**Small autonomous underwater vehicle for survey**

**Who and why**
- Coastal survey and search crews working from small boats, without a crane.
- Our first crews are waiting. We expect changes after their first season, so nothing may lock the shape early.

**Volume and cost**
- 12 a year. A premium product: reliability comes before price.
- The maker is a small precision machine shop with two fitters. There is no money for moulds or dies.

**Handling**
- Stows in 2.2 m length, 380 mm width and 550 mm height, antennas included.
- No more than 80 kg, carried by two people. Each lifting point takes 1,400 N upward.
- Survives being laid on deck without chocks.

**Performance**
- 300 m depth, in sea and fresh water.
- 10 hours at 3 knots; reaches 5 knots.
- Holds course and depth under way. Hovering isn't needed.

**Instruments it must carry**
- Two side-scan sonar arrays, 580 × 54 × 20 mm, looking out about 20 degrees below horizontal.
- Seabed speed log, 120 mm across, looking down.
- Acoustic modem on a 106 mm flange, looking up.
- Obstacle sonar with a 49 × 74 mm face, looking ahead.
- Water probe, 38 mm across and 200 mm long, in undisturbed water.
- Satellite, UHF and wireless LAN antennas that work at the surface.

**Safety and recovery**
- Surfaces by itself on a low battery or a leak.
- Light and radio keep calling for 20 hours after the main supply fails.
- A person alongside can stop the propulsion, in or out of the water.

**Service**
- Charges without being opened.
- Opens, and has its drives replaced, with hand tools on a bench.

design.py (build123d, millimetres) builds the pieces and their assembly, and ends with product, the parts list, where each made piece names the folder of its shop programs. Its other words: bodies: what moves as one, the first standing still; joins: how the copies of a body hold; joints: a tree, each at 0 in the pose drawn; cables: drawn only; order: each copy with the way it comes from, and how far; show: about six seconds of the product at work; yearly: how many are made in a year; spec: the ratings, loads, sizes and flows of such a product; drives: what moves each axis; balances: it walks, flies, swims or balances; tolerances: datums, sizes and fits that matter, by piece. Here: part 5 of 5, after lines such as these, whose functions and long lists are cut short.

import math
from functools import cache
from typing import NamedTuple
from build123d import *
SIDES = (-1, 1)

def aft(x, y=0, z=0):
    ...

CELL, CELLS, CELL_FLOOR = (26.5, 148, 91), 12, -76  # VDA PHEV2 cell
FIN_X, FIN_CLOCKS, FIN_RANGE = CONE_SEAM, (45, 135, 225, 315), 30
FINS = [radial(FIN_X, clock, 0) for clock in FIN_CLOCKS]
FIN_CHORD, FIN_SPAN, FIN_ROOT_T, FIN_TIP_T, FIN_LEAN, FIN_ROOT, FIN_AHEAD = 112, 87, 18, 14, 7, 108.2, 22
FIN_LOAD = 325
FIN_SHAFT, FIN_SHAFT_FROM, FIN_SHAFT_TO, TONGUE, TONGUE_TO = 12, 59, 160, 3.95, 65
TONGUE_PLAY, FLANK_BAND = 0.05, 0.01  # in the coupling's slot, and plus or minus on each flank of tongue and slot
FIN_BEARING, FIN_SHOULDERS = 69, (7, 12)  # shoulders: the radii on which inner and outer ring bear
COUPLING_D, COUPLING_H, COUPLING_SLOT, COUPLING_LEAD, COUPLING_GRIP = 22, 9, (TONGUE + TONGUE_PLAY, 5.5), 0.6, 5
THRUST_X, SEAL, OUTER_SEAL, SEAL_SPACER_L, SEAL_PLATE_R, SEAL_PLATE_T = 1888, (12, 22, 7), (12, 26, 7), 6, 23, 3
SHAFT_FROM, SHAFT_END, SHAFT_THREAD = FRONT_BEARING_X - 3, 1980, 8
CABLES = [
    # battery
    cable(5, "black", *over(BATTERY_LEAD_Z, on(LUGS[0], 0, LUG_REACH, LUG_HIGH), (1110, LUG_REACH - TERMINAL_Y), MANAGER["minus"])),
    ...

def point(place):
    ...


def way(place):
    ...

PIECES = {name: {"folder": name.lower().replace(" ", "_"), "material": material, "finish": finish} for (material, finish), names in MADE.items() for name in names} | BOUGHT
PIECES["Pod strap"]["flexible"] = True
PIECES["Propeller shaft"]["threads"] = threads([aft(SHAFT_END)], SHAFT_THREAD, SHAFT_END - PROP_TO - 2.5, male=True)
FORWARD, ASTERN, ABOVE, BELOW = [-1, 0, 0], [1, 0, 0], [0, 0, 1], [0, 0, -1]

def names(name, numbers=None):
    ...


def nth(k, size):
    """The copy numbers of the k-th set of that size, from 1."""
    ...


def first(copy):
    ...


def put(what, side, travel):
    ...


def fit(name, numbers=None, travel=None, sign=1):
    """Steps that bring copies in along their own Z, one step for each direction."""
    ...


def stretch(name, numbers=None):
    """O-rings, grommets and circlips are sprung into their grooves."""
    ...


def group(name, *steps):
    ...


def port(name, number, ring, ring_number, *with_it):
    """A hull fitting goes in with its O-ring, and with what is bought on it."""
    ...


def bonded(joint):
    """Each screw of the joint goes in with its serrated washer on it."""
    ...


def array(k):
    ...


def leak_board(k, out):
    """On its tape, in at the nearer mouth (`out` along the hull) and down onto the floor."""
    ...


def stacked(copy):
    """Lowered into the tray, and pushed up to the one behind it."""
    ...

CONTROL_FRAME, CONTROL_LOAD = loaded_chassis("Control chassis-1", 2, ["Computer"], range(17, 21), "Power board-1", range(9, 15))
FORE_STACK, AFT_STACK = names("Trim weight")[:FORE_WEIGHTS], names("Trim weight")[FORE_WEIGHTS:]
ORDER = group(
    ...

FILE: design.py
    group("bulkhead", first("Front bulkhead-1"), stretch("Bulkhead O-ring"), port("Penetrator", 1, "Small port O-ring", 1), port("Depth sensor", 1, "Small port O-ring", 4)),
    group("modem", {"put": ["Modem base-1", "Modem transducer-1"]}, stretch("Neck O-ring", nth(1, 2))),
    group("log", first("Log head-1"), stretch("Neck O-ring", nth(2, 2))),
    group("strobe", first("Strobe-1"), stretch("Strobe O-ring")),
    group("sonar section", first("Sonar hull-1"), fit("Key pin", [1], 8), leak_board(1, -120), leak_board(2, 265), put("Modem saddle-1", ABOVE, 15), put("@modem", ABOVE, 22),
          fit("Modem screw"), put("Strobe fin-1", ABOVE, 85), fit("Strobe fin screw"), put("@strobe", ABOVE, 75), fit("Strobe set screw"),
          put("Log saddle-1", BELOW, 20), put("@log", BELOW, 36), fit("Log screw"), put("Skeg-1", BELOW, 10), fit("Skeg screw"), array(1), array(2),
          port("Vent valve", 1, "Large port O-ring", 1), put("@sonar chassis", ASTERN, 630), fit("Stay end screw", nth(1, 2)), put("@bulkhead", FORWARD, 32), bonded("Bulkhead"),
          fit("Trunk plug", [1], 12), stretch("Section O-ring", nth(1, 2))),
    group("control chassis", CONTROL_FRAME, fit("Fan", travel=10), fit("Fan screw"), put(["Radio unit-1", "Ethernet switch-1"], ABOVE, 50), fit("Unit screw", range(21, 29)),
          fit("Backup battery", travel=10), fit("Backup battery screw"), CONTROL_LOAD, fit("Trunk socket", [2, 3], 16), fit("Battery socket", travel=16), fit("Socket screw", range(3, 9))),
    group("cover", first("Battery cover-1"), put(names("Lid strip"), BELOW, 15)),
    group("battery", first("Battery plate-1"), stretch("Plate grommet"), fit("Leak board", [6], 10), fit("Leak board screw"), put(names("Tie bar")[:4], FORWARD, 10),
          fit("Tie screw", range(7, 11)), put("Battery tray-1", ABOVE, 70), stacked(f"Cell pad-{CELLS + 1}"),
          [stacked(f"{name}-{k}") for k in range(CELLS, 0, -1) for name in ("Cell", "Cell pad")], put("Battery front plate-1", FORWARD, 10), fit("Tie screw", range(1, 5)),
          put(names("Bus bar") + names("Cable lug"), ABOVE, 10), fit("Terminal washer", travel=10), fit("Terminal screw"), put("@cover", ABOVE, 40),
          put(names("Tie bar")[4:], ABOVE, 40), fit("Tie screw", (5, 6, 11, 12)), put("Battery manager-1", ABOVE, 30), fit("Battery manager screw")),
    group("control section", first("Control hull-1"), fit("Key pin", [2, 3], 8), leak_board(3, -110), leak_board(4, 105),
          port("Mast socket", 1, "Small port O-ring", 2), port("Probe socket", 1, "Small port O-ring", 3), port("Charge socket", 1, "Large port O-ring", 2),
          port("Burst plug", 1, "Large port O-ring", 3), port("Start socket", 1, "Small port O-ring", 6, "Start plug-1"),
          put("@control chassis", ASTERN, 360), fit("Stay end screw", nth(2, 2)), put("Mast frame-1", ABOVE, 25), fit("Mast foot screw"),
          fit("Mast plug", travel=16), put("@battery", FORWARD, 25), fit("Battery screw"), fit("Trunk plug", [2, 3], 12), fit("Battery plug", travel=12),
          stretch("Section O-ring", range(3, 7))),

    group("cradle", first("Pod cradle-1"), fit("Insert", travel=10), fit("Weight insert", travel=12), put("Water probe-1", BELOW, 10), fit("Probe screw")),
    group("battery hull", first("Battery hull-1"), put("Pod strap-1", ASTERN, 102), put("Pod strap-2", ASTERN, 26), put("@cradle", BELOW, 40), fit("Strap screw"),
          port("Relief plug", 1, "Small port O-ring", 5)),
    group("nose frame", first("Nose frame-1"), [put(weight, BELOW, 10) for weight in FORE_STACK], fit("Trim weight screw")),
    group("mast", first("Mast fairing-1"), put(["GNSS antenna-1", "WLAN antenna-1", "UHF antenna-1"], ABOVE, 20), fit("GNSS screw"), fit("Radome screw"), fit("Antenna nut", travel=18),
          fit("Antenna plug", travel=10, sign=-1)),
    first("@control section"), put("@battery hull", FORWARD, 535), put("@sonar section", FORWARD, 60), put("@tail", ASTERN, 45), fit("Bonding washer", travel=5), fit("Joint screw"),
    put("@nose frame", FORWARD, 10), fit("Frame screw"), put("Obstacle sonar-1", ABOVE, 10), fit("Obstacle sonar screw"), fit("Anode", [1], 12), fit("Anode screw", [1]),
    fit("Pinger", travel=12), put("Nose-1", FORWARD, 272), put("Tail fairing-1", ASTERN, 285), fit("Fairing screw"), fit("Fairing post screw"), fit("Fairing rim screw"),
    put("Forward handle-1", ABOVE, 85), fit("Handle nose screw"), put("Aft handle-1", ABOVE, 15), fit("Handle screw"), fit("Handle tip screw", travel=18),
    put("@mast", ABOVE, 78), fit("Mast screw"), fit("Probe plug", travel=16), [put(weight, BELOW, 10) for weight in AFT_STACK], fit("Pod weight screw"),
    put("Pod-1", BELOW, 92), fit("Pod screw"), fit("Fin", travel=56), fit("Fin screw"),
    fit("Drive pin", travel=24), put("Propeller-1", ASTERN, 52), put("Propeller washer-1", ASTERN, 15), put("Propeller nut-1", ASTERN, 14),
)["steps"]

FIN_NAMES = ["upper port fin", "lower port fin", "lower starboard fin", "upper starboard fin"]


def steer(dive, to_port):
    """Fin angles of an X tail: each fin takes its share of both."""
    return {name: round(-dive * math.copysign(1, math.sin(math.radians(c))) - to_port * math.copysign(1, math.cos(math.radians(c)))) for name, c in zip(FIN_NAMES, FIN_CLOCKS)}


product = {
    "name": "Survey AUV, 230 mm, 300 m",
    "yearly": 12,
    "pieces": PIECES,
    "bodies": {
        "hull": ["Control hull-1"],
        **{name: [f"{piece}-{k}" for piece in ("Fin", "Fin shaft", "Fin screw", "Fin bearing inner ring", "Coupling", "Servo output", "Servo hub")]
           + names("Coupling screw", nth(k, 2)) for k, name in enumerate(FIN_NAMES, 1)},
        "propeller": [copy for piece in ("Propeller", "Propeller shaft", "Rotor hub", "Rotor key", "Motor rotor", "Front bearing inner ring", "Thrust bearing inner ring",
                                         "Bearing circlip", "Hub circlip", "Drive pin", "Propeller washer", "Propeller nut") for copy in names(piece)],
    },
    "joins": [
        ["Motor stator-1", "Motor housing-1", "glue"], ["Motor rotor-1", "Rotor hub-1", "glue"],  # bonded with retaining compound
        *[[pad, behind_it, "glue"] for pad, behind_it in zip(names("Cell pad"), names("Cell") + ["Battery plate-1"])],  # self-adhesive, like the strips
        *[[strip, "Battery cover-1", "glue"] for strip in names("Lid strip")],
        *[[f"Leak board tape-{k}", face, "glue"] for k, hull in enumerate(("Sonar", "Sonar", "Control", "Control", "Tail"), 1) for face in (f"{hull} hull-1", f"Leak board-{k}")],
        *[[pin, f"{hull} hull-1", "press"] for pin, hull in zip(names("Key pin"), ("Sonar", "Control", "Control"))],
        ["Front bearing inner ring-1", "Propeller shaft-1", "press"], ["Thrust bearing inner ring-1", "Propeller shaft-1", "press"],
        ["Dowel-1", "Tail hull-1", "press"], *[[dowel, "End shield-1", "press"] for dowel in names("Dowel", [2, 3])],
        *[[f"{part}-{k}", f"{seat}-{k}", "press"] for k in range(1, 5) for part, seat in (("Fin bearing inner ring", "Fin shaft"), ("Fin bush", "Seal cap"))],
        *[[insert, "Pod cradle-1", "press"] for insert in names("Insert") + names("Weight insert")],  # knurled, and melted in
        *[[standoff, f"{bay} chassis-1", "press"] for k, bay in enumerate(("Sonar", "Control"), 1) for standoff in names("Standoff", nth(k, 4))],  # self-clinching
        *[[strap, "Battery hull-1", "clamp"] for strap in names("Pod strap")],
    ],
    "joints": [
        *[{"name": name, "type": "hinge", "on": "hull", "moves": name, "at": point(fin * Pos(0, 0, FIN_BEARING)), "axis": way(fin), "range": [-FIN_RANGE, FIN_RANGE]}
          for name, fin in zip(FIN_NAMES, FINS)],
        {"name": "propeller", "type": "hinge", "on": "hull", "moves": "propeller", "at": point(aft(THRUST_X)), "axis": FORWARD},
    ],
    "drives": [  # at 5 knots the propeller gives 75 N at 1100 rpm and 2.4 N m, and a fin hard over asks 0.55 N m, or just under 1 with its seal and bush at full depth
        *[{"joint": name, "by": [f"Servo case-{k}", f"Servo output-{k}"], "rated": 1.0, "peak": 3.2, "speed": 300} for k, name in enumerate(FIN_NAMES, 1)],
        {"joint": "propeller", "by": ["Motor stator-1", "Motor rotor-1"], "rated": 2.4, "peak": 4.5, "speed": 8700},  # 1450 rpm at 44 V; the drive's 20 A limits the peak
    ],
    "balances": True,
    "tolerances": {piece: {"features": [{"at": [0, s * width / 2, z], "place": FLANK_BAND} for s in SIDES]} for piece, width, z in (
        ("Fin shaft", TONGUE, (FIN_SHAFT_FROM + TONGUE_TO) / 2), ("Coupling", COUPLING_SLOT[0], COUPLING_H - COUPLING_SLOT[1] / 2))},
    # Rails
    #   44 V, 20 A: 12 cells of 50 Ah (2.19 kWh), through the battery manager, fuse and main switch of the power board, then down the trunk.
    #     The start plug is a magnet on a bayonet. It closes two potted reed contacts; taking it off cuts every drive, wet or dry.
    #     The first contact turns on the main switch and the feed of the power board's converter, the second the backup battery.
    #   12 V, 3 A: converter of the power board, for the backup battery and, while the main switch is on, for computer, Ethernet switch and fan.
    #   12 V, 1 A, safe rail: through the backup battery, which charges itself and steps its cells up when the 44 V fail. For radio unit, strobe, leak boards and supervisor.
    #     From launch until it is told that the vehicle is on deck, the supervisor holds the backup battery on, with or without the start plug.
    #   12 V, 3 A: converter of the payload board, for inertial unit, log, modem, obstacle sonar, depth sensor and strobe.
    #   7.4 V, 20 A: servo converter, for the tail board and four servos of 4 A at stall.
    # Drivers and inputs
    #   Propeller motor: motor drive (60 V, 20 A), by three phase leads and a Hall lead; its command comes from the tail board.
    #   Fin servos: a pulse output of the tail board each, by their own three-core leads; their position sensors are inside them.
    #   Side-scan arrays: sonar processor (44 V from the payload board by a plug that fits no 12 V unit, Ethernet by the trunk). Log head and modem transducer: their own electronics.
    #   Water probe: computer. Antennas: radio unit. Charge socket: battery manager, whose gauge is on the RS-485 bus by the battery plug.
    #   Leak boards: the leak line, by payload board, tail board and battery plug, to the supervisor on the power board, which also reads the battery's volts.
    #     At a leak or a low battery the supervisor latches an alarm on the bus, and the vehicle climbs under power (300 m in 5 minutes) and calls by modem.
    #     Once it is up, or the 44 V have failed, the supervisor opens the main switch and feeds the radio unit for one minute in ten. The beacons then take 1.75 W:
    #     80 hours on the last tenth of the battery, and 24 more on the backup battery's 49 Wh.
    #   A unit's four-core lead carries its supply and the RS-485 bus, which is terminated on tail and payload boards and biased on the power board. The pinger has its own cell.
    "cables": CABLES,
    "order": ORDER,
    "show": [
        {"move": {"propeller": 540}, "seconds": 0.8, "steady": True},
        *[{"move": {"propeller": 540 + 720 * k, **steer(dive, to_port)}, "seconds": 1.05, "steady": True}
          for k, (dive, to_port) in enumerate(((25, 0), (-25, 0), (0, 25), (0, -25), (0, 0)), 1)],
    ],
    # It displaces 69.5 litres, and is trimmed level and 0.8 kg light in sea water, with its centre of gravity 11 mm under its centre of buoyancy.
    # For fresh water, three trim weights come off the nose and all six out of the pod, which leaves it 0.4 kg light.
    "spec": {"size": [SHAFT_END, None, None], "grams": 70000, "volts": 44, "watts": 160, "run_hours": 10, "ip": 68,
             "loads": [{"on": "Forward handle-1", "newtons": 1400, "way": ABOVE}, {"on": "Aft handle-1", "newtons": 1400, "way": ABOVE},
                       {"on": "Fin-2", "newtons": FIN_LOAD, "way": ABOVE, "at": point(FINS[1] * Pos(0, 0, FIN_ROOT + FIN_SPAN))}]},
}
